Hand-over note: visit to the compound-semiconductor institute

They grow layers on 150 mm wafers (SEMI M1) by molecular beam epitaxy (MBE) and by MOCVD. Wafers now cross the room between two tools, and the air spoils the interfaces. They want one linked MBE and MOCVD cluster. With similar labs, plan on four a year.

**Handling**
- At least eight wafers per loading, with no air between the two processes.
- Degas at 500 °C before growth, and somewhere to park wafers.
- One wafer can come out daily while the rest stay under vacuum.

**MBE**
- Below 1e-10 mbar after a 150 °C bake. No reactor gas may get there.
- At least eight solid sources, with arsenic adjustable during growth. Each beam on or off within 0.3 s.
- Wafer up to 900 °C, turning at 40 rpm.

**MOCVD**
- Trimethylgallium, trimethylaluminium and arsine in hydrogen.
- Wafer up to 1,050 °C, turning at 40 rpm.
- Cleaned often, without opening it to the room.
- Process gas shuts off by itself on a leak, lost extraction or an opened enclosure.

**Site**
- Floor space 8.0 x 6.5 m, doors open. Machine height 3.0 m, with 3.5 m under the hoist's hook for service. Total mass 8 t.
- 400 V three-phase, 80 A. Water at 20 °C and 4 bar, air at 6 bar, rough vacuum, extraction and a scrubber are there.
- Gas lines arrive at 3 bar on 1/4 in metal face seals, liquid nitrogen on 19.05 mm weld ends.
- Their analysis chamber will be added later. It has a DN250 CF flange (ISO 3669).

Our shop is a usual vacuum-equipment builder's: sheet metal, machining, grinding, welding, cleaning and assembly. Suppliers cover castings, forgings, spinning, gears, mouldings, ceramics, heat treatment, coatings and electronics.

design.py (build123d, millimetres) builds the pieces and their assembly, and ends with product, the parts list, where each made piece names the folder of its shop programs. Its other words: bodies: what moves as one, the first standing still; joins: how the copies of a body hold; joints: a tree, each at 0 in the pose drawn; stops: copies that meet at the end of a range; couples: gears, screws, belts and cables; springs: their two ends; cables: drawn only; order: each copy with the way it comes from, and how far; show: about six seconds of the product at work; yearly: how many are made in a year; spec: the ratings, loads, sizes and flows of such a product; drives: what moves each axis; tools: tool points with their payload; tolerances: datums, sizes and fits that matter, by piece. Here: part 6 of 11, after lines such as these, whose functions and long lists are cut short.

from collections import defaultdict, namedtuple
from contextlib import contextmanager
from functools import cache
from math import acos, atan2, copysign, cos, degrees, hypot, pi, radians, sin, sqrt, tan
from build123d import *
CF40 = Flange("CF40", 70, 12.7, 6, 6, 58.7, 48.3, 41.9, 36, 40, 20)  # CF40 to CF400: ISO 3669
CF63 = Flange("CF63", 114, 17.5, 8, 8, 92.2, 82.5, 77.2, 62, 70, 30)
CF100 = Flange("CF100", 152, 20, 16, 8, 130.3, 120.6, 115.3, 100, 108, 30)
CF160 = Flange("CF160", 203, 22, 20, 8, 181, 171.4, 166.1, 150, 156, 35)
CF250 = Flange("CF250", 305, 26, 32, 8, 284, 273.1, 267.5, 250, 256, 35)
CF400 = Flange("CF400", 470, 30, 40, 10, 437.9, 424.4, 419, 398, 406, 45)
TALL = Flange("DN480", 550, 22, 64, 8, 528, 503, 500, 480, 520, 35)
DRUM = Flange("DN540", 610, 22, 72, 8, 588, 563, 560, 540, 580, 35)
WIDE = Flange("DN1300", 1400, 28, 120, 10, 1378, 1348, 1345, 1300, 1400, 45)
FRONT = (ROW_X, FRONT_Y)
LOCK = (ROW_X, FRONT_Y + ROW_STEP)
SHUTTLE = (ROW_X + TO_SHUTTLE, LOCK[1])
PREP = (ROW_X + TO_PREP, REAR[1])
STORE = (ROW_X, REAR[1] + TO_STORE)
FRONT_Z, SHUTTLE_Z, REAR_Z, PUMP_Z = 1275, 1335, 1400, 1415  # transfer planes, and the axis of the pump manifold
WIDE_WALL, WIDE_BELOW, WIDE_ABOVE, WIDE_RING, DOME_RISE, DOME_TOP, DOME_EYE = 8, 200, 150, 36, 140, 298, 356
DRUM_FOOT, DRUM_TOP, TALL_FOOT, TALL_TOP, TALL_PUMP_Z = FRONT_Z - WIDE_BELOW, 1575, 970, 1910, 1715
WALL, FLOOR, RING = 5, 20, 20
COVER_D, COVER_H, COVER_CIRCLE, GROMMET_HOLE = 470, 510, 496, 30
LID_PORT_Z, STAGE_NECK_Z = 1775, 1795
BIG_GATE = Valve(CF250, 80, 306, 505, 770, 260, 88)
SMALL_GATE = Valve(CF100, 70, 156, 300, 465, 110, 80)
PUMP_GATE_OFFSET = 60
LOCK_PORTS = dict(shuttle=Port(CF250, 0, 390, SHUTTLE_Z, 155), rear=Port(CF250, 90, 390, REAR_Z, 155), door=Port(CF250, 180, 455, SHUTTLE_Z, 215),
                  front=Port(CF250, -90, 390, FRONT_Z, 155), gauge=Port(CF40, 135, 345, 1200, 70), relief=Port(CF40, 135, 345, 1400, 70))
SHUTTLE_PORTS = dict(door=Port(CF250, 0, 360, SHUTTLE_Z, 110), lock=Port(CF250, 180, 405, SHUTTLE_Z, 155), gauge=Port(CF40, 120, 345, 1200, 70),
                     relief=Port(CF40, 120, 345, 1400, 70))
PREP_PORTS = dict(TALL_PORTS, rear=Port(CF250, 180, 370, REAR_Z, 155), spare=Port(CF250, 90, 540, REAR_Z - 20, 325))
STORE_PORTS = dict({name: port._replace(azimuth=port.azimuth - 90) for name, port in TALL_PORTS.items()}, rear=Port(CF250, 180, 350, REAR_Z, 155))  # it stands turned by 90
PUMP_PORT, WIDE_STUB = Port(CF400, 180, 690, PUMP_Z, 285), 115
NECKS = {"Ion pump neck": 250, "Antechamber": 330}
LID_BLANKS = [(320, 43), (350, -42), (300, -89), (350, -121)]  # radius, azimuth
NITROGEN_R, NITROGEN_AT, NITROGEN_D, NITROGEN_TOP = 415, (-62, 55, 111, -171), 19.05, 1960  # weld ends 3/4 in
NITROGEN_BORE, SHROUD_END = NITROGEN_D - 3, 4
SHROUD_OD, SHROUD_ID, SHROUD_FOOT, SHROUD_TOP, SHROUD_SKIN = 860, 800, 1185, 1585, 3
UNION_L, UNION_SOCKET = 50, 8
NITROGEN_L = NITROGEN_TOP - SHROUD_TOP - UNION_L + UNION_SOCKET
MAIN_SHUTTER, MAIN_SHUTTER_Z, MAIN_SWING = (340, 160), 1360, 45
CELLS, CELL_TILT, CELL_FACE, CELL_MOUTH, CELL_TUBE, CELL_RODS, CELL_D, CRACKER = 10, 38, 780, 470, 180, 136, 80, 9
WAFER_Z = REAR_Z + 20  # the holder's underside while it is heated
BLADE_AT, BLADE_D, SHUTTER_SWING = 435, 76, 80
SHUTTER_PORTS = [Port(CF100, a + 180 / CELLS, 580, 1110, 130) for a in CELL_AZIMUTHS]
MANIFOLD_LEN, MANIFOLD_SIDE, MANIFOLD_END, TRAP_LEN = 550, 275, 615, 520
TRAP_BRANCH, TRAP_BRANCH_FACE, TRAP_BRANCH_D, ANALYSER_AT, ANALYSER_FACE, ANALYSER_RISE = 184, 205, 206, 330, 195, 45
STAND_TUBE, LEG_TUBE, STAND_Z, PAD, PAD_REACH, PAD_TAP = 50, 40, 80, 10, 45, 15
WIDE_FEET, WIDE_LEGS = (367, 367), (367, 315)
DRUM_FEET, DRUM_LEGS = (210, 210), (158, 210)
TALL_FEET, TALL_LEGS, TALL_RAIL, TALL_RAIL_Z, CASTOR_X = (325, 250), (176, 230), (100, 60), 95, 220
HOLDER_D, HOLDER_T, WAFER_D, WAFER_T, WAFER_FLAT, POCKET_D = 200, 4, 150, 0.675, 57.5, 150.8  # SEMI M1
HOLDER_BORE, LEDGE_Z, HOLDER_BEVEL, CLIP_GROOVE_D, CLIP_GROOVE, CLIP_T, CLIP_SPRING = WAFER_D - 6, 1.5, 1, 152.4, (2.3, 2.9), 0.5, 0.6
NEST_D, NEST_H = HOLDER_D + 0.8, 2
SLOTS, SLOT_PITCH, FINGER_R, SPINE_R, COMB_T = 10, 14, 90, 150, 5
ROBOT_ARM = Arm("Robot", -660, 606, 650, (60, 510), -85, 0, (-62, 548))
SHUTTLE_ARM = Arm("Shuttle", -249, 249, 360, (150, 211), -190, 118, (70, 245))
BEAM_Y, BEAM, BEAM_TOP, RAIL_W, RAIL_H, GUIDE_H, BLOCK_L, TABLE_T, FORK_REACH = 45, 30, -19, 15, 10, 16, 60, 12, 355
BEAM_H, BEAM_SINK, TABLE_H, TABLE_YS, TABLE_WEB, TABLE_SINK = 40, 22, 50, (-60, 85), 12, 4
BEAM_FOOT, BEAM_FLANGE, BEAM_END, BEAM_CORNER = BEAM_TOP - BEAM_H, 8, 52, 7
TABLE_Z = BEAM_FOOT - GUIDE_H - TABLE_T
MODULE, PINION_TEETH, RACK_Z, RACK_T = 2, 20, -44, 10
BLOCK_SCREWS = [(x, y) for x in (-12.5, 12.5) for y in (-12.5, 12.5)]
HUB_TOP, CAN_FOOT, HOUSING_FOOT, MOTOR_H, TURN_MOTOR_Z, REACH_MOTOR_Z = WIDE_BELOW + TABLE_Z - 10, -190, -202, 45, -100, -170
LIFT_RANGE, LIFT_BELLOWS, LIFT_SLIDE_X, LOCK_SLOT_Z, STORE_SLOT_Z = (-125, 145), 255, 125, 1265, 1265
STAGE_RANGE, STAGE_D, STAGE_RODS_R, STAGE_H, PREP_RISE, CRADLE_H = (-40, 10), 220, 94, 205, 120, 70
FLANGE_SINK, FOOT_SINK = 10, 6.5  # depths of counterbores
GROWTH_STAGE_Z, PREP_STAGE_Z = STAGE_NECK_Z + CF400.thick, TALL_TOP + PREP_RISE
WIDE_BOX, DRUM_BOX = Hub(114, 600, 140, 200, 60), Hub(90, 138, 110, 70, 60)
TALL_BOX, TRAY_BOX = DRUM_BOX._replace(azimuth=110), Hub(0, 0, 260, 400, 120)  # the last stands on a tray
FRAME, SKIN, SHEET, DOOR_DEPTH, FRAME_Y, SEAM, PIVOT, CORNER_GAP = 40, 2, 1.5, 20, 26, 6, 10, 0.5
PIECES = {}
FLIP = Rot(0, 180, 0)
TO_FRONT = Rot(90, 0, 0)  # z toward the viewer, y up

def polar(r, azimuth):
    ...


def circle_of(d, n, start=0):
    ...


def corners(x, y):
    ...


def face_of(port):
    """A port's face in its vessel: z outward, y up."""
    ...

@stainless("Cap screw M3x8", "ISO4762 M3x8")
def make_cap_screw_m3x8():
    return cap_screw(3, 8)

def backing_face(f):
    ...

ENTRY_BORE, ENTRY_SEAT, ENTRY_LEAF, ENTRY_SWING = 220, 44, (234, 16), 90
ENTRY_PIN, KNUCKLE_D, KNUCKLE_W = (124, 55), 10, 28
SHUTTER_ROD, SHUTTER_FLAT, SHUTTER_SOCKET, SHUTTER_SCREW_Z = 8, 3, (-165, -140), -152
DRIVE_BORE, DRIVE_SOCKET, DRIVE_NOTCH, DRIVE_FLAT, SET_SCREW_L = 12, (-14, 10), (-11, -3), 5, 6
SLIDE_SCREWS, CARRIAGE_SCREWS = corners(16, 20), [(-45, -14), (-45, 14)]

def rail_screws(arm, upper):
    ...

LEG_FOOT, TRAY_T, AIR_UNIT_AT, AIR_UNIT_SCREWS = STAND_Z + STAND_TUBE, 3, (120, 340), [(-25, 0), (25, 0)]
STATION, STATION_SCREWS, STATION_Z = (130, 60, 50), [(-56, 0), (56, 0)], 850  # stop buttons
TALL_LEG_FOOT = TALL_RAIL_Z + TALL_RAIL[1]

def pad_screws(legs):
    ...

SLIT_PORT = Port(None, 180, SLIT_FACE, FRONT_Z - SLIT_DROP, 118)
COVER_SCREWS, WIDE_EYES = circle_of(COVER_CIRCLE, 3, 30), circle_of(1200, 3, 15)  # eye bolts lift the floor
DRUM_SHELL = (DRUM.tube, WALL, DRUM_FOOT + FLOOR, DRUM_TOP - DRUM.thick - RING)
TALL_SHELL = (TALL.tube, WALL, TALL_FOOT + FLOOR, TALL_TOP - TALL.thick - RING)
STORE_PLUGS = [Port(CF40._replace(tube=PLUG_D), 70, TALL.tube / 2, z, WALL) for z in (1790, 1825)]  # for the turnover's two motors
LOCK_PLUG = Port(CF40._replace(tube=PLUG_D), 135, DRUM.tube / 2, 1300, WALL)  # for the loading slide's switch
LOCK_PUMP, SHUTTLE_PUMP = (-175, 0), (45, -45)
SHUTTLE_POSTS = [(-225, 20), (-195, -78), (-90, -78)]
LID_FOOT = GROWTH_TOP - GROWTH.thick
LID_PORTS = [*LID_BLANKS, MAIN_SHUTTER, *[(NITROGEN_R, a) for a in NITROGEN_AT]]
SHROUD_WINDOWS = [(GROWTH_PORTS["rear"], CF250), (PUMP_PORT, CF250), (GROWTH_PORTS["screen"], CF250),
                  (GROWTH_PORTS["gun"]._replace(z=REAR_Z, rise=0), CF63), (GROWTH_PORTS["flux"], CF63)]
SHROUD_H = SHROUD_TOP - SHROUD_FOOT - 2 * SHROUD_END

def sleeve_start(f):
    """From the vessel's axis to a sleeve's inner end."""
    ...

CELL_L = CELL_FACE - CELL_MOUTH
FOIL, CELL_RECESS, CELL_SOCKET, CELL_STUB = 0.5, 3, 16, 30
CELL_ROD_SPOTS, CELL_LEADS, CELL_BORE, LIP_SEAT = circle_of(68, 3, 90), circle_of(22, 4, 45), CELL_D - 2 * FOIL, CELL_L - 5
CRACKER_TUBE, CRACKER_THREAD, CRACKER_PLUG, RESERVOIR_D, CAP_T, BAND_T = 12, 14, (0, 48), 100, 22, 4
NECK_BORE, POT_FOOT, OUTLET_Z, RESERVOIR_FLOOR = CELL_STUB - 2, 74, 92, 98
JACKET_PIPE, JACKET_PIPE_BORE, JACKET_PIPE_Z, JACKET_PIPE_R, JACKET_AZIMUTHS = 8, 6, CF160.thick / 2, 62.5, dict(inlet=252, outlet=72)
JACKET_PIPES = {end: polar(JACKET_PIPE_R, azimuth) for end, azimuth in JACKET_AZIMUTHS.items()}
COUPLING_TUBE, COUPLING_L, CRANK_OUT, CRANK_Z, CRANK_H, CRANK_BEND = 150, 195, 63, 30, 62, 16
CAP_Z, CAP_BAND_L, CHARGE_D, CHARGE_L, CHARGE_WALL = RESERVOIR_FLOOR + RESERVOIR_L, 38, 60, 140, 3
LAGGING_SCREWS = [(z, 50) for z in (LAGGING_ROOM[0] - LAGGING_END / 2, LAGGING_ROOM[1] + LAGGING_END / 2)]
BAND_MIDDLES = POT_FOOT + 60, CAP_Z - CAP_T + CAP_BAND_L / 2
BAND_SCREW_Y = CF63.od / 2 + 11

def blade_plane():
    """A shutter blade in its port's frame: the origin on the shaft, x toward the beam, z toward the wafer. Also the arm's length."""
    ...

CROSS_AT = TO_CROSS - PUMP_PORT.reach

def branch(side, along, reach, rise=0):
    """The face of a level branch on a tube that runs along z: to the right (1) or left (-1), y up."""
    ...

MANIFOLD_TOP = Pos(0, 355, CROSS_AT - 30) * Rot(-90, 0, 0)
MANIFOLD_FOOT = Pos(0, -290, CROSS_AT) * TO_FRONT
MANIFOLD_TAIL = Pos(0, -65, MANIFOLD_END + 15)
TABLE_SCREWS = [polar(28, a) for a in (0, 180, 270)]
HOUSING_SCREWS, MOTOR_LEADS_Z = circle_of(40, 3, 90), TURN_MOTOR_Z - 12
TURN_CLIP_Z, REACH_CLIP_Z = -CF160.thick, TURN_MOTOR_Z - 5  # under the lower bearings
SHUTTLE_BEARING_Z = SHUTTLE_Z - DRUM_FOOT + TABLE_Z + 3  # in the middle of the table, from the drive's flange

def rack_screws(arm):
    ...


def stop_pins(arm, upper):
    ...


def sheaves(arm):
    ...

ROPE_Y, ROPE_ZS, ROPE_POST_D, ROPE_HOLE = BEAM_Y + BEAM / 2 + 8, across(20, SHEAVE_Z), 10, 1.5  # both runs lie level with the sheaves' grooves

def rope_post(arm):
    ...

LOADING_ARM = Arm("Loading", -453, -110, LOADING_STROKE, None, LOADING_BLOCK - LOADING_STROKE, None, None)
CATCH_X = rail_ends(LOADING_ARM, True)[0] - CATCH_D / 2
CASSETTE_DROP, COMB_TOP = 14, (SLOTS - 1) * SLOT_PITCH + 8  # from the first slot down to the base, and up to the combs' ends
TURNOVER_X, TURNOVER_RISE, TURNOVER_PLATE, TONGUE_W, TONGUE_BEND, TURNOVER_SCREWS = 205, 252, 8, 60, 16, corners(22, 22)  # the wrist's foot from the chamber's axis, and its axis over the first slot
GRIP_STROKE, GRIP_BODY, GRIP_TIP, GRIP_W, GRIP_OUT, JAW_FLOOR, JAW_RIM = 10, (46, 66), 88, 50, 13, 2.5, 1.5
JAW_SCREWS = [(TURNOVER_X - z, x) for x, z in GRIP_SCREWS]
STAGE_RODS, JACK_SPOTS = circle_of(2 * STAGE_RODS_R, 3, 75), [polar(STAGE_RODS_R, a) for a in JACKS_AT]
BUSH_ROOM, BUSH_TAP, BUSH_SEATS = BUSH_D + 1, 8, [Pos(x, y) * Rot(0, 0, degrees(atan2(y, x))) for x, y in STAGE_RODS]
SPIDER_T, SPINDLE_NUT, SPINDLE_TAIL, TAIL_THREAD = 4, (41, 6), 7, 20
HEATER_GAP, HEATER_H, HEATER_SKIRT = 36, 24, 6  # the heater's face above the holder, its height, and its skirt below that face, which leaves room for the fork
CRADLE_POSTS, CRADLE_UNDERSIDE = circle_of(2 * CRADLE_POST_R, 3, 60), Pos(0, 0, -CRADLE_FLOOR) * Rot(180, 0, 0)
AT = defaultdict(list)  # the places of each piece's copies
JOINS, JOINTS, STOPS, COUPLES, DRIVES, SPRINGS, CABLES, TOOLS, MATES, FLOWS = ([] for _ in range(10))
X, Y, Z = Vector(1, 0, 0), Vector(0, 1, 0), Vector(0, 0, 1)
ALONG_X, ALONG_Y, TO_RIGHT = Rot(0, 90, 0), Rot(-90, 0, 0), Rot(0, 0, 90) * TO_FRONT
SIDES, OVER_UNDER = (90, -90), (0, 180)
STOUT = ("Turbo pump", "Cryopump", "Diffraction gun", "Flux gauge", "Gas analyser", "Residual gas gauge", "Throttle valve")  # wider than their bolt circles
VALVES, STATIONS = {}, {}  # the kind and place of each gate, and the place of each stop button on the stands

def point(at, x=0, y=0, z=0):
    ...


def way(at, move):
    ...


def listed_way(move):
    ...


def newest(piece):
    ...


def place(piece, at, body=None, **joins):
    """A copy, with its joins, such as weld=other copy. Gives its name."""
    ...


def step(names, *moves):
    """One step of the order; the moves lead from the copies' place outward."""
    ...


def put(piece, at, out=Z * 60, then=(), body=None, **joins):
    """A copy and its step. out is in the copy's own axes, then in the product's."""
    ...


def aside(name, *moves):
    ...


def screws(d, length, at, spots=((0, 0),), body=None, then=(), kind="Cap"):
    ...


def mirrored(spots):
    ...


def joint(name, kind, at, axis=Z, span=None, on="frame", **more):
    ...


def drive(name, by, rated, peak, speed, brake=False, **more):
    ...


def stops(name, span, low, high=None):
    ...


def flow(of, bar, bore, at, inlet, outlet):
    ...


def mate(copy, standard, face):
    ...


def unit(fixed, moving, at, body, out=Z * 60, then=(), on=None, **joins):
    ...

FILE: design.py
def bolt_up(f, face, body=None, halves=(), then=()):
    """The bolts through a flange that stands on the face; round a pipe they come from two sides."""
    seat, out = face * Pos(0, 0, f.thick), Z * (f.bolt + 1)
    for at in [seat * Rot(0, 0, turn) for turn in halves]:
        put(f"Half bolt set {f.name}", at, out, [way(at, Y * (f.od / 2 + 30)), -Z * max(400, 2 * f.od), *then] if then else [way(at, Y * (f.od / 2 + 10))], body)
    if not halves:
        whole = f"Bolt set {f.name}"
        bolts = [place(whole, seat, body)] if whole in PIECES else [place(f"Half bolt set {f.name}", seat * Rot(0, 0, turn), body) for turn in OVER_UNDER]
        step(bolts, way(seat, Z * 400 if then else out), *then)


def seal(f, face, body=None, then=()):
    put(f"Gasket {f.name}", face, Z * 20, then, body)


def fit(piece, f, face, out=Z * 60, then=()):
    """Gasket, a flanged piece and its bolts on a tapped face."""
    seal(f, face, then=then)
    name = put(piece, face, out, then)
    bolt_up(f, face, halves=(OVER_UNDER if f == CF40 else SIDES) * piece.startswith(STOUT), then=then)
    return name


def fit_unit(name, moving, f, face, body, on=None, then=(), halves=(), out=Z * 60):
    seal(f, face, on, then)
    pair = unit(f"{name} case", f"{name} {moving}", face, body, out, then, on)
    bolt_up(f, face, on, halves, then)
    return pair


def short_drive(face, turn, shaft, at, body, bearing_z=None):
    """The shaft is fixed in the rotor, which is turned to its notch, before the drive goes on its port."""
    rotor = face * Rot(0, 0, turn)
    seal(CF63, face)
    with aside(f"{body} drive", way(face, Z * 500)):
        motor = [place("Short drive case", face), place("Short drive rotor", rotor, body)]
        step(motor)
        if bearing_z:
            with aside(f"{body} shaft", way(face, -Z * 60)):
                axle = put(shaft, at, body=body)
                JOINS.append([unit("Reach bearing outer", "Reach bearing inner", at * Pos(0, 0, bearing_z), body, -Z * 220)[1], axle, "press"])
        else:
            step([place(shaft, at, body)], way(face, -Z * 60))
        put("Set screw M5x6", rotor * Pos(0, DRIVE_FLAT + SET_SCREW_L, sum(DRIVE_NOTCH) / 2) * ALONG_Y, body=body)
    bolt_up(CF63, face)
    return motor


def weld_port(f, face, length, wall, tapped=False, growth=False):
    kind = ("growth " * (growth and f not in (CF40, CF160)) + "tapped " * tapped + "port").capitalize()
    return put(f"{kind} {f.name}x{length}", face, Z * (length + 30), weld=wall)


def weld_ports(ports, here, wall, tapped=("gauge", "getter", "relief"), growth=False):
    faces = {name: here * face_of(port) for name, port in ports.items()}
    for name, port in ports.items():
        weld_port(port.flange, faces[name], port.length, wall, name in tapped, growth)
    return faces


def nipple(piece, f, face):
    """A flanged tube on a tapped face. Gives its far face."""
    seal(f, face)
    put(piece, face)
    bolt_up(f, face, halves=SIDES)
    return face * Pos(0, 0, NECKS[piece])


def hang_on(piece, f, face):
    """A unit with tapped holes, bolted from behind a plain flange."""
    seal(f, face)
    put(piece, face)
    bolt_up(f, face * FLIP, halves=SIDES)


def gate_valve(name, kind, face, flip=False, turn=0, then=(), halves=SIDES):
    """A valve on a port's face, bolted from behind the port's flange. Gives its far face."""
    v = SMALL_GATE if kind == "Small" else BIG_GATE
    far = face * Pos(0, 0, v.faces)
    at = (far * FLIP if flip else face) * Rot(0, 0, turn)
    VALVES[name] = kind, at
    seal(v.flange, face, then=then)
    size = "Small" if kind == "Small" else "Gate"
    parts = [place(f"{size} valve gate", at, name), place("Link valve body" if kind == "Link" else f"{size} valve body", at)]
    if kind != "Link":
        parts.append(place(f"{size} valve cylinder", at * Pos(PUMP_GATE_OFFSET * (kind == "Pump"), 0)))
    step(parts, way(face, Z * 60), *then)
    bolt_up(v.flange, face * FLIP, halves=halves, then=then)
    joint(name, "slide", at * Pos(0, 0, v.faces / 2), Y, (0, v.stroke))
    stops(name, (0, v.stroke), parts[:2])
    force = 750 if kind == "Small" else 1500
    drive(name, [parts[1], parts[0]], force, force, v.stroke / (2 if kind == "Small" else 4), brake=True)
    return far


def pump_down(name, faces):
    """A chamber's pumps and gauge; the one next to the reactor has a getter for its hydrogen."""
    fit("Turbo pump CF100", CF100, gate_valve(f"{name} turbo gate", "Small", faces["turbo"]) * Rot(0, 0, -90))
    hang_on("Ion pump", CF100, nipple("Ion pump neck", CF100, gate_valve(f"{name} ion gate", "Small", faces["ion"])))
    if "getter" in faces:
        fit("Getter pump", CF160, faces["getter"])
    fit("Residual gas gauge" if "getter" in faces else "Vacuum gauge", CF40, faces["gauge"])


@contextmanager
def docked(name, face):
    """A module that is rolled up to a valve's free face and bolted to it."""
    seal(CF250, face)
    with aside(name, way(face, Z * 600)):
        yield
    bolt_up(CF250, face, halves=SIDES)


def stand(here, feet, legs, x_rail, y_rail, leg, tied=()):
    """A welded base with four legs. Gives the legs, and the rails along y."""
    level, half = STAND_Z + STAND_TUBE / 2, STAND_TUBE / 2
    first = put(y_rail, here * Pos(feet[0], half - feet[1], level) * ALONG_Y, -Y * 100, weld=tied)
    right = [put("Corner block", here * Pos(feet[0], s * feet[1], STAND_Z), weld=first) for s in (1, -1)]
    rails = [put(x_rail, here * Pos(half - feet[0], s * feet[1], level) * ALONG_X, -X * 100, weld=corner) for s, corner in zip((1, -1), right)]
    left = [put("Corner block", here * Pos(-feet[0], s * feet[1], STAND_Z), weld=rail) for s, rail in zip((1, -1), rails)]
    last = put(y_rail, here * Pos(-feet[0], half - feet[1], level) * ALONG_Y, -Y * 100, weld=left)
    under = [first, last, last, first] if legs[0] == feet[0] else [rails[0], rails[0], rails[1], rails[1]]
    return [put(leg, here * Pos(*spot, LEG_FOOT), weld=rail) for spot, rail in zip(corners(*legs), under)], (first, last)


def stand_feet(here, spots):
    step([place("Stand foot", here * Pos(*spot)) for spot in spots], -Z * 80)


def leg_pads(here, spots, legs, top):
    for (x, y), leg in zip(corners(*spots), legs):
        put("Leg pad", here * Pos(x, y, top - PAD) * Rot(0, 0, degrees(atan2(y, x))), weld=leg)


def stop_station(name, here, spot, leg, azimuth):
    """On the outer face of a leg."""
    pad = here * Pos(*spot, STATION_Z) * Rot(0, 0, azimuth) * ALONG_X * Pos(0, 0, LEG_TUBE / 2)
    STATIONS[name] = pad * Pos(0, 0, PAD)
    put("Station pad", pad, weld=leg)
    put("Stop station", STATIONS[name])


def wide_stand(name, here, leg, top):
    with aside(f"{name} stand"):
        legs = stand(here, WIDE_FEET, WIDE_LEGS, "Wide stand rail", "Wide stand rail", leg)[0]
        put("Wide stand ring", here * Pos(0, 0, top - PAD), weld=legs)
        stand_feet(here, corners(*WIDE_FEET))


def drum_stand(name, here):
    with aside(f"{name} stand"):
        legs = stand(here, DRUM_FEET, DRUM_LEGS, "Drum stand rail", "Drum stand rail", "Stand leg")[0]
        leg_pads(here, DRUM_LEGS, legs, DRUM_FOOT)
        if name == "lock":
            stop_station(name, here, corners(*DRUM_LEGS)[1], legs[1], 180)
        stand_feet(here, corners(*DRUM_FEET))


def tall_stand(name, here):
    level = here * Pos(0, 0, TALL_RAIL_Z + TALL_RAIL[1] / 2)
    feet, castors = corners(TALL_FEET[0] - 20, TALL_FEET[1]), corners(CASTOR_X, TALL_FEET[1])
    with aside(f"{name} stand"):
        rails = []
        for k in range(4):
            at = level * Rot(0, 0, 90 * k) * Pos(TALL_FEET[k % 2], 0) * TO_FRONT
            rails.append(put("Tall stand long rail" if k % 2 else "Tall stand short rail", at, Y * 100, weld=rails[-1:] + rails[:1] * (k == 3)))
        under = [rails[1], rails[1], rails[3], rails[3]]
        legs = [put("Tall stand leg", here * Pos(x, y, TALL_LEG_FOOT) * Rot(0, 0, 180 * (y < 0)), weld=rail) for (x, y), rail in zip(corners(*TALL_LEGS), under)]
        put("Tall stand ring", here * Pos(0, 0, TALL_FOOT - PAD), Z * 200, weld=legs)
        step([place("Castor pad", here * Pos(0, y, STAND_Z), weld=rail) for (x, y), rail in zip(feet[::2], under[::2])], -Z * 60)
        if name == "preparation":
            stop_station(name, here, corners(*TALL_LEGS)[1], legs[1], 90)
        stand_feet(here, feet)
        step([place("Castor", here * Pos(x, y) * Rot(0, 0, 180 * (x > 0))) for x, y in castors], -Z * 80)


def screw_down(here, legs, top, box=None, then=()):
    """A vessel on its stand, and the connector box under its floor."""
    screws(10, 20, here * Pos(0, 0, top - PAD) * FLIP, pad_screws(legs), then=then)
    if box:
        put("Connector box" if box == WIDE_BOX else "Small connector box", here * Rot(0, 0, box.azimuth) * Pos(box.radius, 0, top) * FLIP)


def load(at, on, body, then=()):
    with aside(f"holder {len(AT['Wafer holder']) + 1}", Z * 3, *(then or [Z * 60])):
        holder = put("Wafer holder", at, body=body, rests=on)
        put("Wafer", at * Pos(0, 0, LEDGE_Z), body=body, rests=holder)
        put("Wafer clip", at * Pos(0, 0, CLIP_GROOVE[0]), body=body, snap=holder)
    return holder


def telescopic_arm(name, arm, at, on, after):
    """A table, and the beam that runs out on it."""
    reach, fork, held = f"{name} reach", f"{name} fork", None if on == "frame" else on
    upper, lower = at * Pos(0, BEAM_Y, BEAM_TOP), at * Pos(0, BEAM_Y, BEAM_FOOT) * Rot(180, 0, 0)
    side = at * Pos(0, BEAM_Y + BEAM / 2) * TO_FRONT * FLIP
    with aside(f"{name} arm", Z * 400):
        beam = put(f"{arm.name} beam", at, body=reach)
        put(f"{arm.name} rack", at, -Y * 40, body=reach)
        screws(3, 12, side * Pos(0, 0, -BEAM_SINK), mirrored(rack_screws(arm)), reach, [way(side, Z * BEAM_SINK)])
        for top, seat, xs, body, moved in ((True, upper, [arm.carriage], fork, fork), (False, lower, arm.blocks, held, reach)):
            put(f"{arm.name} {'upper' if top else 'lower'} rail", seat, body=reach)
            screws(3, 12, seat * Pos(0, 0, 5.5), rail_screws(arm, top), reach)
            runners = [put("Rail block", seat * Pos(x, 0), X * (arm.nose - x + BLOCK_L), body=body) for x in xs]
            pins = [put("Stop pin 6x20", seat * Pos(*spot, -7), body=reach, press=beam) for spot in stop_pins(arm, top)]
            ends = [(runners[0], pins[0]), (runners[-1], pins[1])]
            stops(moved, (0, arm.stroke), *(ends if top else ends[::-1]))
        step([place("Rope sheave", side * Pos(*spot), reach) for spot in mirrored(sheaves(arm))], way(side, Z * 30))
        table = put(f"{arm.name} table", at * Pos(0, 0, TABLE_Z), -Z * 40, body=held)
        screws(3, 12, at * Pos(0, BEAM_Y, TABLE_Z + TABLE_SINK) * Rot(180, 0, 0), [(at_x + x, y) for at_x in arm.blocks for x, y in BLOCK_SCREWS], held)
        put("Rope post", at * Pos(*rope_post(arm), TABLE_Z), Z * 100, body=held, press=table)
    joint(reach, "slide", lower * Pos(arm.blocks[0], 0), X, (0, arm.stroke), on, after=after)
    joint(fork, "slide", upper * Pos(arm.carriage, 0), X, (0, arm.stroke), reach)


def arm_fork(name, arm, at, on, loaded=True):
    """Ropes from the table, over the beam's sheaves, send the fork as far again as the beam."""
    reach, fork, nest = f"{name} reach", f"{name} fork", at * Pos(arm.carriage + FORK_REACH, 0)
    blade = put("Fork", nest, body=fork)
    screws(3, 8, at * Pos(arm.carriage, BEAM_Y, 1), BLOCK_SCREWS, fork)
    put("Rope anchor", at * Pos(arm.carriage, ROPE_Y), Y * 30, [Z * 400], fork)
    screws(3, 12, at * Pos(arm.carriage, ROPE_Y, NEST_H), body=fork)
    if loaded:
        load(nest, blade, fork)
    COUPLES.append({"follows": fork, "drive": reach, "ratio": 1, "cable": True})
    low, high = ROPE_ZS
    for (x, z), s in zip(sheaves(arm), (-1, 1)):
        route = [(on, (rope_post(arm)[0] + s * ROPE_POST_D / 2, ROPE_Y, low), s * X), (reach, (x, ROPE_Y, low), s * X),
                 (reach, (x + s * (high - z), ROPE_Y, z), Z), (reach, (x, ROPE_Y, high), -s * X), (fork, (arm.carriage + 4 * s, ROPE_Y, high), -s * X)]
        CABLES.append({"d": 1, "finish": "stainless", "through": [[body, point(at, *p), listed_way(way(at, d))] for body, p, d in route]})
    TOOLS.append({"on": blade, "at": point(nest, -70), "payload_kg": 0.8})


def mesh_pinion(name, at, on, rack, motor, force, speed):
    pinion = f"{name} pinion"
    wheel = put("Pinion", at * Pos(0, 0, RACK_Z), body=pinion)
    put("Set screw M5x6", at * Pos(0, -11, RACK_Z + 15) * TO_FRONT, Z * 20, body=pinion)
    joint(pinion, "hinge", at * Pos(0, 0, RACK_Z), -Z, on=on)
    COUPLES.append({"follows": pinion, "drive": f"{name} reach", "ratio": 360 / (pi * MODULE * PINION_TEETH), "between": [wheel, rack]})
    drive(f"{name} reach", motor, force, 2 * force, speed, **({} if on == "frame" else {"with": on}))


def shaft_in_bearings(name, kind, base, upper, lower, body, on=None):
    """Each bearing is pressed on by its inner ring, so no force passes through the balls. Gives the shaft."""
    rings = f"{kind} bearing outer", f"{kind} bearing inner"
    with aside(f"{name} {kind.lower()} shaft", Z * 300):
        shaft = put(f"{kind} shaft", base, body=body)
        JOINS.append([unit(*rings, base * Pos(0, 0, upper), body, -Z * 300, on=on)[1], shaft, "press"])
    JOINS.append([unit(*rings, base * Pos(0, 0, lower), body, -Z * 120, on=on)[1], shaft, "press"])
    put(f"{kind} circlip", base * Pos(0, 0, lower), -Z * 120, body=body, snap=shaft)
    return shaft


def transfer_robot(name, base, after):
    """Two canned motors on one axis: the outer shaft turns the table, the inner one the pinion."""
    turn, pinion, foot = f"{name} turn", f"{name} pinion", base * Pos(0, 0, -CF160.thick) * FLIP
    seal(CF160, base * FLIP)
    with aside(f"{name} drive", -Z * 200):
        put("Robot hub", base)
        outer = shaft_in_bearings(name, "Turn", base, HUB_TOP - 15, TURN_CLIP_Z, turn)
        inner = shaft_in_bearings(name, "Reach", base, WIDE_BELOW + TABLE_Z - 6, REACH_CLIP_Z, pinion, turn)
        rotors = [put("Turn motor rotor", base * Pos(0, 0, TURN_MOTOR_Z), -Z * 140, body=turn, press=outer),
                  put("Reach motor rotor", base * Pos(0, 0, REACH_MOTOR_Z), -Z * 70, body=pinion, press=inner)]
        put(f"Gasket {CF100.name}", foot, Z * 200)
        put("Motor can", foot, Z * 200)
        bolt_up(CF100, foot)
        with aside(f"{name} stators", -Z * 200):
            housing = put("Motor housing", base)
            stators = [put("Motor stator", base * Pos(0, 0, z), Z * 160, glue=housing) for z in (REACH_MOTOR_Z, TURN_MOTOR_Z)]
        screws(6, 20, base * Pos(0, 0, HOUSING_FOOT) * FLIP, HOUSING_SCREWS)
    bolt_up(CF160, base * FLIP)
    joint(turn, "hinge", base, span=(-180, 180))
    drive(turn, [stators[1], rotors[0]], 6, 14, 30)
    plane = base * Pos(0, 0, WIDE_BELOW)
    telescopic_arm(name, ROBOT_ARM, plane, turn, after)
    screws(6, 20, plane * Pos(0, 0, TABLE_Z + TABLE_T), TABLE_SCREWS, turn)
    mesh_pinion(name, plane, turn, newest("Robot rack"), [stators[0], rotors[1]], 200, 50)
    arm_fork(name, ROBOT_ARM, plane, turn)


def transfer_chamber(name, centre, plane, ports, shell, leg, after):
    """Stand, floor and robot; then the welded bell comes down over them. Gives the ports' faces."""
    here, level = Pos(*centre), plane - WIDE_BELOW
    base, top = here * Pos(0, 0, level), here * Pos(0, 0, level + WIDE.thick)
    wide_stand(name, here, leg, level)
    with aside(f"{name} floor", Z * 700):
        put("Transfer floor", base)
        transfer_robot(name, base * Rot(0, 0, 180), after)
        with aside(f"{name} drive cover", -Z * 260):
            ring = put("Drive cover ring", base * Pos(0, 0, -3))
            can = put("Drive cover", base * Pos(0, 0, SHEET - COVER_H), -Z * 60, weld=ring)
            put("Drive cover base", base * Pos(0, 0, -COVER_H), -Z * 60, weld=can)
            put("Grommet", base * Pos(0, COVER_D / 2, MOTOR_LEADS_Z) * ALONG_Y, snap=can)
        screws(6, 20, base * Pos(0, 0, -3) * FLIP, COVER_SCREWS)
    screw_down(here, WIDE_LEGS, level, WIDE_BOX)
    put(f"Gasket {WIDE.name}", top, Z * 250)
    eye = here * Pos(0, 0, plane + DOME_TOP)
    with aside(f"{name} bell", Z * 20, -X * (ROBOT_ARM.tail + ROBOT_ARM.nose) / 2, Z * 400):  # it passes the arm about the beam's middle
        rim = put("Transfer rim", top * FLIP)
        wall = put(shell, top * Pos(0, 0, WIDE_RING), weld=rim)
        faces = weld_ports(ports, here, wall)
        if centre == FRONT:
            slit = here * face_of(SLIT_PORT)
            put("Slit flange", slit, weld=put("Slit duct", slit * Pos(0, 0, -SLIT_PORT.length), weld=wall))
        put("Dome ring", eye, weld=put("Transfer dome", here * Pos(0, 0, plane + WIDE_ABOVE), weld=wall))
    bolt_up(WIDE, top * FLIP)
    fit("Door blank", CF250, eye)
    pump_down(name, faces)
    return faces


TURNOVER_FOOT = Pos(TURNOVER_X, 0, TURNOVER_RISE) * Rot(0, 0, -90) * TO_FRONT


def turnover(slot, lift):
    """The lift takes a holder off the fork on the lower jaw; the jaws shut, turn half round and open, and the fork takes it back."""
    turn, grip, foot, middle = "turnover", "turnover grip", slot * TURNOVER_FOOT, slot * Pos(0, 0, TURNOVER_RISE)
    sides = [(middle * Rot(roll, 0, 0), body) for roll, body in zip(OVER_UNDER, (turn, grip))]
    lower, upper = [side * Pos(0, 0, -HOLDER_T / 2) for side, body in sides]
    with aside(turn, way(foot, Z * 10), Z * 600):
        holder = load(lower, put("Turnover jaw", lower, body=turn), turn)
        jaw = put("Turnover jaw", upper, -Z * 60, body=grip)
        case, wrist, slide = [place(f"Turnover {piece}", foot, body) for piece, body in (("case", lift), ("wrist", turn), ("finger", grip))]
        step([case, wrist, slide], way(foot, -Z * 60))
        for side, body in sides:
            screws(3, 12, side * Pos(0, 0, -GRIP_OUT) * Rot(180, 0, 0), JAW_SCREWS, body)
    joint(turn, "hinge", foot * Pos(0, 0, 30), span=(0, 180), on=lift)
    joint(grip, "slide", foot * Pos(0, GRIP_OUT, 55), Y, (0, GRIP_STROKE), turn)
    stops(grip, (0, GRIP_STROKE), (jaw, holder), (slide, wrist))
    drive(turn, [case, wrist], 2, 3, 30)
    drive(grip, [wrist, slide], 30, 40, 5, brake=True)


def cassette_lift(name, base, rod, slot_z, loaded=(), turns=False):
    """A slide under the floor pushes the cassette's rod up through a bellows."""
    lift, bottom = f"{name} lift", -CF100.thick - LIFT_BELLOWS
    seal(CF100, base * FLIP)
    with aside(lift, -Z * 420):
        flange = put("Lift flange", base)
        bellows = put("Lift bellows", base * Pos(0, 0, bottom), -Z * 60, weld=flange)
        with aside(f"{lift} rod", -Z * 700):
            put(rod, base * Pos(0, 0, bottom - 8), body=lift, weld=put("Lift foot", base * Pos(0, 0, bottom - 16), body=lift))
        slide = unit("Lift slide case", "Lift slide carriage", base * Pos(LIFT_SLIDE_X, 0, -CF100.thick), lift, X * 120)
        screws(6, 20, base * Pos(LIFT_SLIDE_X, 0, -FLANGE_SINK), SLIDE_SCREWS)
        screws(6, 20, base * Pos(LIFT_SLIDE_X, 0, bottom - FOOT_SINK), CARRIAGE_SCREWS, lift)
    bolt_up(CF100, base * FLIP, halves=OVER_UNDER)
    slot = base * Pos(0, 0, slot_z - base.position.Z)
    with aside(f"{name} cassette", Z * 800):
        plate = put("Cassette base", slot * Pos(0, 0, -CASSETTE_DROP - 6), body=lift)
        combs = [put("Cassette comb", slot * Rot(0, 0, 45 + 90 * k) * TO_FRONT, Y * 60, body=lift, weld=plate) for k in range(4)]
        if turns:
            put("Turnover bridge", slot * Pos(0, 0, COMB_TOP), body=lift, weld=combs[::3])
    screws(3, 12, slot * Pos(0, 0, -CASSETTE_DROP), circle_of(13, 2), lift, [Z * 800])
    if turns:
        turnover(slot, lift)
    for k in loaded:
        load(slot * Pos(0, 0, k * SLOT_PITCH), combs, lift, [-X * 700])
    joint(lift, "slide", base * Pos(LIFT_SLIDE_X, 0, bottom - 40), span=LIFT_RANGE)
    stops(lift, LIFT_RANGE, slide)
    drive(lift, slide, 450, 800, 20, brake=True)
    SPRINGS.append({"copy": bellows, "from": [lift, point(base, z=bottom)], "to": ["frame", point(base, z=-CF100.thick)]})
    TOOLS.append({"on": plate, "at": point(slot, z=-CASSETTE_DROP), "payload_kg": 7})


def heated_stage(name, base, facing, tall=False):
    """Two jacks that step together lift a carriage on three rods, with the spin drive, the cradle that it turns and the heater that stands still inside it."""
    rod, spin_drive = [("long " * tall + piece).capitalize() for piece in ("guide rod", "spin drive")]
    lift, spin, top = f"{name.lower()} stage lift", f"{name.lower()} stage spin", base * Pos(0, 0, STAGE_H + PREP_RISE * tall)
    seat, torque = base * Pos(0, 0, WAFER_Z - base.position.Z) * Rot(0, 0, facing), 3 if tall else 2
    seal(CF100, base)
    with aside(f"{name.lower()} stage base", Z * 60):
        plate = put("Stage base", base)
        under = put("Stage riser", base * Pos(0, 0, CF100.thick), weld=plate) if tall else plate
        bellows = put("Stage bellows", top * Pos(0, 0, CF100.thick - STAGE_H), weld=under)
    bolt_up(CF100, base)
    step([place(rod, base * Pos(*spot, 1), press=plate) for spot in STAGE_RODS], Z * 60)
    if tall:
        step([place("Jack post", base * Pos(*spot, CF100.thick)) for spot in JACK_SPOTS], Z * 60)
    jack = [unit("Stage jack case", "Stage jack rod", base * Pos(*spot, CF100.thick + PREP_RISE * tall), lift) for spot in JACK_SPOTS][0]
    with aside(f"{name.lower()} stage carriage", Z * 100):
        carriage = put("Stage carriage", top, body=lift)
        step([place("Ball bush", top * at, lift) for at in BUSH_SEATS], Z * 60)
    screws(6, 20, top * Pos(0, 0, -FLANGE_SINK), JACK_SPOTS, lift)
    seal(CF63, top, lift)
    motor = unit(f"{spin_drive} case", "Spin drive rotor", top, spin, on=lift)
    bolt_up(CF63, top, lift)
    put(f"{name} heater stem", top, -Z * 1000, body=lift)
    with aside(f"{name.lower()} cradle", -Z * 1000):
        put(f"{name} spindle", top, body=spin)
        for piece, z in (("Spindle nut", SPIDER_T), ("Cradle spider", 0), ("Spindle nut", -SPINDLE_NUT[1])):
            put(piece, seat * Pos(0, 0, CRADLE_H + z), -Z * 60, body=spin)
        step([place("Cradle post", seat * Pos(*spot), spin) for spot in CRADLE_POSTS], -Z * 60)
        screws(4, 12, seat * Pos(0, 0, CRADLE_H + SPIDER_T), CRADLE_POSTS, spin, kind="Countersunk")
        ring = put("Cradle ring", seat, -Z * 60, body=spin)
        screws(4, 12, seat * CRADLE_UNDERSIDE, CRADLE_POSTS, spin, kind="Countersunk")
    put("Stage heater", seat * Pos(0, 0, HEATER_GAP), -Z * 18, [way(seat, X * 300)], lift)
    if not tall:
        load(seat, ring, spin, [way(seat, X * 300)])
    joint(lift, "slide", top, span=STAGE_RANGE)
    joint(spin, "hinge", top, on=lift)
    stops(lift, STAGE_RANGE, jack)
    drive(lift, jack, 1000, 1200, 5, brake=True)
    drive(spin, motor, torque, 1.5 * torque, 360)
    SPRINGS.append({"copy": bellows, "from": ["frame", point(base, z=CF100.thick)], "to": [lift, point(top, z=-20)]})
    TOOLS.append({"on": ring, "at": point(seat, y=FINGER_R + 5), "payload_kg": 0.8})


def welded_vessel(here, floor, shell, rim, sizes, ports):
    """Floor, shell, ports and rim. Gives the floor, the ports' faces and the rim's."""
    od, wall, foot, top = sizes
    plate = put(floor, here * Pos(0, 0, foot - FLOOR))
    barrel = put(shell, here * Pos(0, 0, foot), weld=plate)
    faces = weld_ports(ports, here, barrel)
    mouth = here * Pos(0, 0, top + RING)
    put(rim, mouth, weld=barrel)
    return plate, faces, mouth


def drum_lid(name, mouth):
    seal(DRUM, mouth)
    with aside(f"{name} lid", Z * 100):
        put("Bake lamp", mouth * Pos(0, 0, DRUM.thick), weld=put("Drum lid", mouth))
    bolt_up(DRUM, mouth)


def entry_door(name, face):
    pair = fit_unit("Entry door", "leaf", CF250, face, name)
    joint(name, "hinge", face * TO_FRONT * Pos(*ENTRY_PIN), -Z, (0, ENTRY_SWING), holds_by="hand")
    stops(name, (0, ENTRY_SWING), pair)


def loading_slide(port):
    name, arm, at = "loading slide", LOADING_ARM, Pos(*LOCK, LOCK_PORTS["door"].z)
    seat = at * Pos(0, 0, BEAM_TOP)
    with aside(name, -X * 400):
        keel = put("Loading keel", at * TO_FRONT, weld=port)
        put("Loading rail", seat)
        screws(3, 12, seat * Pos(0, 0, 5.5), rail_screws(arm, True))
        runner = put("Rail block", seat * Pos(arm.carriage, 0), -X * 100, body=name)
        ends = put("Slide catch", seat * Pos(CATCH_X, 0)), put("Stop pin 6x20", seat * Pos(*stop_pins(arm, True)[1], -7), press=keel)
        put("Loading fork", at * Pos(-arm.stroke, 0), body=name)
        screws(3, 8, at * Pos(arm.carriage, 0, 1), BLOCK_SCREWS, name)
    joint(name, "slide", seat * Pos(arm.carriage, 0), X, (0, arm.stroke), holds_by="hand", after={"lock lift": -4})
    stops(name, (0, arm.stroke), *[(runner, end) for end in ends])


def load_lock():
    here, base = Pos(*LOCK), Pos(*LOCK, DRUM_FOOT)
    drum_stand("lock", here)
    with aside("lock vessel", Z * 800):
        plate, faces, mouth = welded_vessel(here, "Load lock floor", "Load lock shell", "Drum rim", DRUM_SHELL, LOCK_PORTS)
        put("Small feedthrough", here * face_of(LOCK_PLUG) * Pos(0, 0, -CF160.thick), weld="Load lock shell-1")
        cassette_lift("lock", base * Rot(0, 0, -90), "Lock lift rod", LOCK_SLOT_Z, [7])
        loading_slide(newest(f"Port {CF250.name}x{LOCK_PORTS['door'].length}"))
        drum_lid("lock", mouth)
        fit("Turbo pump CF100", CF100, base * Pos(*LOCK_PUMP) * FLIP * Rot(0, 0, -90))
        fit("Vacuum gauge", CF40, faces["gauge"])
        fit("Burst disc", CF40, faces["relief"])
        entry_door("lock door", gate_valve("lock door gate", "Gate", faces["door"], flip=True) * Rot(0, 0, 180))
    screw_down(here, DRUM_LEGS, DRUM_FOOT, DRUM_BOX)
    return faces


def shuttle_lock():
    here, base = Pos(*SHUTTLE), Pos(*SHUTTLE, DRUM_FOOT)
    plane = Pos(*SHUTTLE, SHUTTLE_Z) * Rot(0, 0, 180)
    drum_stand("shuttle", here)
    with aside("shuttle vessel", Z * 400):
        plate, faces, mouth = welded_vessel(here, "Shuttle lock floor", "Shuttle lock shell", "Drum rim", DRUM_SHELL, SHUTTLE_PORTS)
        step([place("Shuttle post", base * Pos(*spot, FLOOR), weld=plate) for spot in SHUTTLE_POSTS], Z * 500)
        inlet = base * Pos(*SHUTTLE_PUMP) * FLIP * Rot(0, 0, 180)
        mate(fit("Turbo pump CF160", CF160, inlet), "KF25 flange", inlet * backing_face(CF160))
        axis = base * Pos(-SHUTTLE_ARM.pinion, 0)
        motor = short_drive(axis * FLIP, 0, "Shuttle shaft", axis * Rot(0, 0, 180), "shuttle pinion", SHUTTLE_BEARING_Z)
        telescopic_arm("shuttle", SHUTTLE_ARM, plane, "frame", {"shuttle gate": BIG_GATE.stroke, "lock lift": -6})
        screws(6, 20, here * Pos(0, 0, SHUTTLE_Z + TABLE_Z + TABLE_T), SHUTTLE_POSTS)
        mesh_pinion("shuttle", plane * Pos(SHUTTLE_ARM.pinion, 0), "frame", "Shuttle rack-1", motor, 75, 40)
        arm_fork("shuttle", SHUTTLE_ARM, plane, "frame", loaded=False)
        drum_lid("shuttle", mouth)
        fit("Vacuum gauge", CF40, faces["gauge"])
        fit("Burst disc", CF40, faces["relief"])
        fit("Door blank", CF250, gate_valve("shuttle door gate", "Gate", faces["door"]))
    screw_down(here, DRUM_LEGS, DRUM_FOOT, DRUM_BOX)


def preparation_chamber():
    """Gives the ports' faces."""
    here = Pos(*PREP)
    tall_stand("preparation", here)
    with aside("preparation vessel", Z * 300):
        plate, faces, mouth = welded_vessel(here, "Tall floor", "Preparation shell", "Tall rim", TALL_SHELL, PREP_PORTS)
        fit("Blank CF100", CF100, here * Pos(0, 0, TALL_FOOT) * FLIP)
        seal(TALL, mouth)
        with aside("preparation lid", Z * 600):
            put("Tall lid", mouth)
            heated_stage("Preparation", mouth * Pos(0, 0, TALL.thick), 180, tall=True)
        bolt_up(TALL, mouth)
    screw_down(here, TALL_LEGS, TALL_FOOT, TALL_BOX)
    return faces


def storage_chamber():
    """Gives the ports' faces."""
    here = Pos(*STORE) * Rot(0, 0, 90)
    tall_stand("storage", here)
    with aside("storage vessel", Z * 800):
        plate, faces, mouth = welded_vessel(here, "Tall floor", "Storage shell", "Tall rim", TALL_SHELL, STORE_PORTS)
        for port in STORE_PLUGS:
            put("Small feedthrough", here * face_of(port) * Pos(0, 0, -CF160.thick), weld="Storage shell-1")
        cassette_lift("storage", here * Pos(0, 0, TALL_FOOT), "Storage lift rod", STORE_SLOT_Z, turns=True)
        fit("Tall lid", TALL, mouth)
        fit("Blank CF100", CF100, mouth * Pos(0, 0, TALL.thick))
    screw_down(here, TALL_LEGS, TALL_FOOT, TALL_BOX)
    return faces


def water_pipe(end):
    """Where it starts in a cell's flange; x points outward."""
    return Rot(0, 0, JACKET_AZIMUTHS[end]) * Pos(JACKET_PIPE_R, 0, JACKET_PIPE_Z)


def water_coupling(k, end):
    return water_pipe(end) * Pos(CRANK_OUT, 0, CRANK_H) if k == CRACKER else water_pipe(end)


def water_jacket(face, flange):
    put("Jacket outlet", face * water_pipe("outlet") * FLIP, Z * 100, weld=flange)
    outer = put("Jacket tube", face * FLIP, Z * (CELL_L + 20), weld=flange)
    put("Jacket liner", face * FLIP, Z * (CELL_L + 20), weld=[flange, outer])


def water_couplings(k, face, flange):
    for end in JACKET_PIPES:
        root = put("Cracker water pipe", face * water_pipe(end), weld=flange) if k == CRACKER else flange
        put("Water coupling", face * water_coupling(k, end), Z * 260, weld=root)


def valved_source(face, flange):
    cap = face * Pos(0, 0, CAP_Z)
    put("Small feedthrough", face * Pos(*CRACKER_PLUG), Z * 100, weld=flange)
    with aside("reservoir", way(face, Z * 300)):
        pot = put("Cracker reservoir", face)
        put("Cracker cap", cap, weld=pot)
        put("Reservoir heater", face, -Z * 320, clamp=pot)
        screws(6, 20, face * Pos(10, 0) * ALONG_X, [(-z, BAND_SCREW_Y) for z in BAND_MIDDLES])
    JOINS.append([pot, flange, "weld"])
    put("Cracker tube", face * FLIP, Z * (CELL_L + 100))
    put("Conduit heater", face * Pos(0, 0, POT_FOOT) * FLIP, Z * (CELL_L + 100))
    seal(CF63, cap)
    with aside("needle and charge", way(cap, Z * 260)):
        needle = unit("Needle actuator case", "Needle actuator needle", cap, "cracker valve")
        put("Cracker crucible", cap * FLIP, Z * 220)
    bolt_up(CF63, cap)
    joint("cracker valve", "slide", cap, span=(0, 4))
    stops("cracker valve", (0, 4), needle)
    drive("cracker valve", needle, 150, 200, 2, brake=True)


def insulate(face):
    """The shells go on once the source is bolted to its port."""
    sides = [face * Rot(0, 0, turn) for turn in OVER_UNDER]
    for at in sides:
        put("Reservoir insulation", at, X * 70, [way(face, Z * 450)], clamp="Cracker reservoir-1")
    for at in sides:
        screws(6, 20, at * Pos(10, 0) * ALONG_X, mirrored(LAGGING_SCREWS), then=[way(at, X * 80), way(face, Z * 450)])


def effusion_cell(k, face):
    """A crucible in a heater cage; the valved source has a reservoir outside and a hot tube in its place."""
    seal(CF160, face)
    with aside(f"cell {k + 1}", way(face, Z * (CELL_L + 30))):
        flange = put("Cracker flange" if k == CRACKER else "Cell flange", face)
        water_jacket(face, flange)
        put("Cell shield", face * FLIP * Pos(0, 0, -CELL_RECESS), Z * (CELL_L + 40), braze=flange)
        if k != CRACKER:
            put("Cell feedthrough", face, Z * 180, weld=flange)
        water_couplings(k, face, flange)
        if k == CRACKER:
            valved_source(face, flange)
        heater = put("Cell heater", face * FLIP, Z * (CELL_L + 40), press=flange)
        if k != CRACKER:
            put("Crucible", face * FLIP * Pos(0, 0, LIP_SEAT), Z * 180, rests=heater)
    bolt_up(CF160, face)
    if k == CRACKER:
        insulate(face)

def source_shutter(k, face):
    name = f"shutter {k + 1}"
    seal(CF100, face)
    motor = unit("Shutter actuator case", "Shutter actuator rotor", face, name, Z * 40, [-Z * 15, way(face, Z * 160)])  # it dips to pass under the pump neck's flange
    bolt_up(CF100, face, halves=SIDES * (SHUTTER_PORTS[k].azimuth == PUMP_PORT.azimuth))
    with aside(name, way(face, -Z * 100), Z * 800):
        put("Shutter blade", face * Location(blade_plane()[0]), body=name, weld=put("Shutter shaft", face, body=name))
    put("Set screw M5x6", face * Pos(0, SHUTTER_FLAT + SET_SCREW_L, SHUTTER_SCREW_Z) * ALONG_Y, Z * 800, body=name)
    joint(name, "hinge", face, -Z, (0, SHUTTER_SWING))
    drive(name, motor, 1, 1, 400)


def annular_tank(name, at, high, core, core_z):
    """Gives its foot ring, both walls and its top ring."""
    foot = put(f"{name} foot ring", at)
    walls = [put(piece, at * Pos(0, 0, z), Z * (high + 80), weld=foot) for piece, z in ((core, core_z), (f"{name} outer wall", SHROUD_END))]
    return foot, walls, put(f"{name} top ring", at * Pos(0, 0, SHROUD_END + high), weld=walls)


def growth_lid(here):
    lid, neck = put("Growth lid", here * Pos(0, 0, LID_FOOT)), here * Pos(0, 0, STAGE_NECK_Z)
    faces = [here * Pos(*polar(*spot), LID_PORT_Z) for spot in LID_PORTS]
    for face in faces:
        weld_port(CF63, face, 115, lid, tapped=True, growth=True)
    weld_port(CF400, neck, WIDE_STUB, lid, tapped=True, growth=True)
    with aside("main shroud", -Z * 400):
        foot, walls, top = annular_tank("Shroud", here * Pos(0, 0, SHROUD_FOOT), SHROUD_H, "Shroud inner wall", SHROUD_END)
        for port, f in SHROUD_WINDOWS:
            put(f"Shroud sleeve {f.name}", here * face_of(port._replace(reach=sleeve_start(f))), Z * 100, weld=walls)
        pipes = []
        for at in [here * Pos(*polar(NITROGEN_R, a)) for a in NITROGEN_AT]:
            dip = [] if pipes else [put("Nitrogen pipe", at * Pos(0, 0, SHROUD_TOP + UNION_SOCKET - NITROGEN_L), Z * 400, weld=top)]
            union = put("Nitrogen union", at * Pos(0, 0, SHROUD_TOP), weld=[top, *dip])
            pipes.append(put("Nitrogen pipe", at * Pos(0, 0, NITROGEN_TOP - NITROGEN_L), weld=union))
    mate(pipes[0], f"weld end {NITROGEN_D}", here * Pos(*polar(NITROGEN_R, NITROGEN_AT[0]), NITROGEN_TOP))
    flow("liquid nitrogen", 1, 10, here * Pos(0, 0, NITROGEN_TOP - 5), *[polar(NITROGEN_R, a) for a in NITROGEN_AT[:2]])
    for face, pipe in zip(faces[-len(pipes):], pipes):
        put(f"Gasket {CF63.name}", face, Z * 220)
        with aside(f"flange of {pipe.lower()}", Z * 220):
            put("Nitrogen standoff", face, weld=[put("Nitrogen flange", face), pipe])
        bolt_up(CF63, face)
    for face in faces[:len(LID_BLANKS)]:
        fit("Growth blank CF63", CF63, face)
    seal(CF400, neck)
    with aside("growth stage", Z * 500):
        put("Stage flange", neck)
        heated_stage("Growth", here * Pos(0, 0, GROWTH_STAGE_Z), 0)
    step([place("Half bolt set CF400", neck * Pos(0, 0, CF400.thick) * Rot(0, 0, turn)) for turn in SIDES], Z * 700)
    face, name = faces[len(LID_BLANKS)], "main shutter"
    aimed = face * Rot(0, 0, MAIN_SHUTTER[1] + 180)
    motor = short_drive(face, MAIN_SHUTTER[1] + 90, "Main shutter shaft", aimed, name)
    blade = aimed * Pos(0, 0, MAIN_SHUTTER_Z - LID_PORT_Z)
    put("Main shutter blade", blade, -Z * 250, body=name)
    screws(6, 14, blade * FLIP, body=name, then=[-Z * 250], kind="Molybdenum")
    put("Flux gauge head", blade * Pos(MAIN_SHUTTER[0], 0) * FLIP, Z * 250, body=name)
    joint(name, "hinge", face, span=(0, MAIN_SWING))
    drive(name, motor, 1.5, 2, 90)


def pump_manifold(neck):
    """A cross to the left of the growth vessel: cryopump on the far side, sublimation pump on top, and toward the cabinet a cold trap with two turbo pumps."""
    near, far = [neck * branch(side, CROSS_AT, MANIFOLD_SIDE) for side in (1, -1)]
    seal(CF400, neck)
    with aside("manifold", way(neck, Z * 100)):
        pipe = put("Manifold tube", neck, weld=put("Flange CF400", neck * FLIP))
        for face in (near, far):
            weld_port(CF250, face, 155, pipe)
        weld_port(CF160, neck * MANIFOLD_TOP, 180, pipe, tapped=True)
        weld_port(CF160, neck * MANIFOLD_FOOT, 115, pipe)
        weld_port(CF100, neck * MANIFOLD_TAIL, 80, put("Manifold end", neck * Pos(0, 0, MANIFOLD_LEN), weld=pipe))
    bolt_up(CF400, neck, halves=SIDES)
    hang_on("Main ion pump", CF160, neck * MANIFOLD_FOOT)
    fit("Sublimation pump", CF160, neck * MANIFOLD_TOP, Z * 300)
    fit("Blank CF100", CF100, gate_valve("roughing gate", "Small", neck * MANIFOLD_TAIL))
    fit("Cryopump", CF250, gate_valve("cryopump gate", "Pump", far))
    inlet = gate_valve("trap gate", "Pump", near, flip=True)
    side, analyser, tail = inlet * branch(-1, TRAP_BRANCH, TRAP_BRANCH_FACE), inlet * branch(1, ANALYSER_AT, ANALYSER_FACE, ANALYSER_RISE), inlet * Pos(0, 0, TRAP_LEN)
    seal(CF250, inlet)
    with aside("cold trap", way(inlet, Z * 100)):
        trap = put("Trap tube", inlet, weld=put("Flange CF250", inlet * FLIP))
        put("Trap branch", side, Z * 100, weld=trap)
        weld_port(CF100, analyser, 130, trap)
        weld_port(CF100, tail, 80, put("Trap end", tail * Pos(0, 0, -80), weld=trap))
    bolt_up(CF250, inlet, halves=OVER_UNDER)
    fit("Turbo pump CF250", CF250, gate_valve("main turbo gate", "Pump", side, flip=True, halves=OVER_UNDER) * Rot(0, 0, 180))
    fit("Gas analyser", CF100, gate_valve("analyser gate", "Small", analyser))
    fit("Turbo pump CF100", CF100, gate_valve("trap turbo gate", "Small", tail, flip=True) * Rot(0, 0, 180))
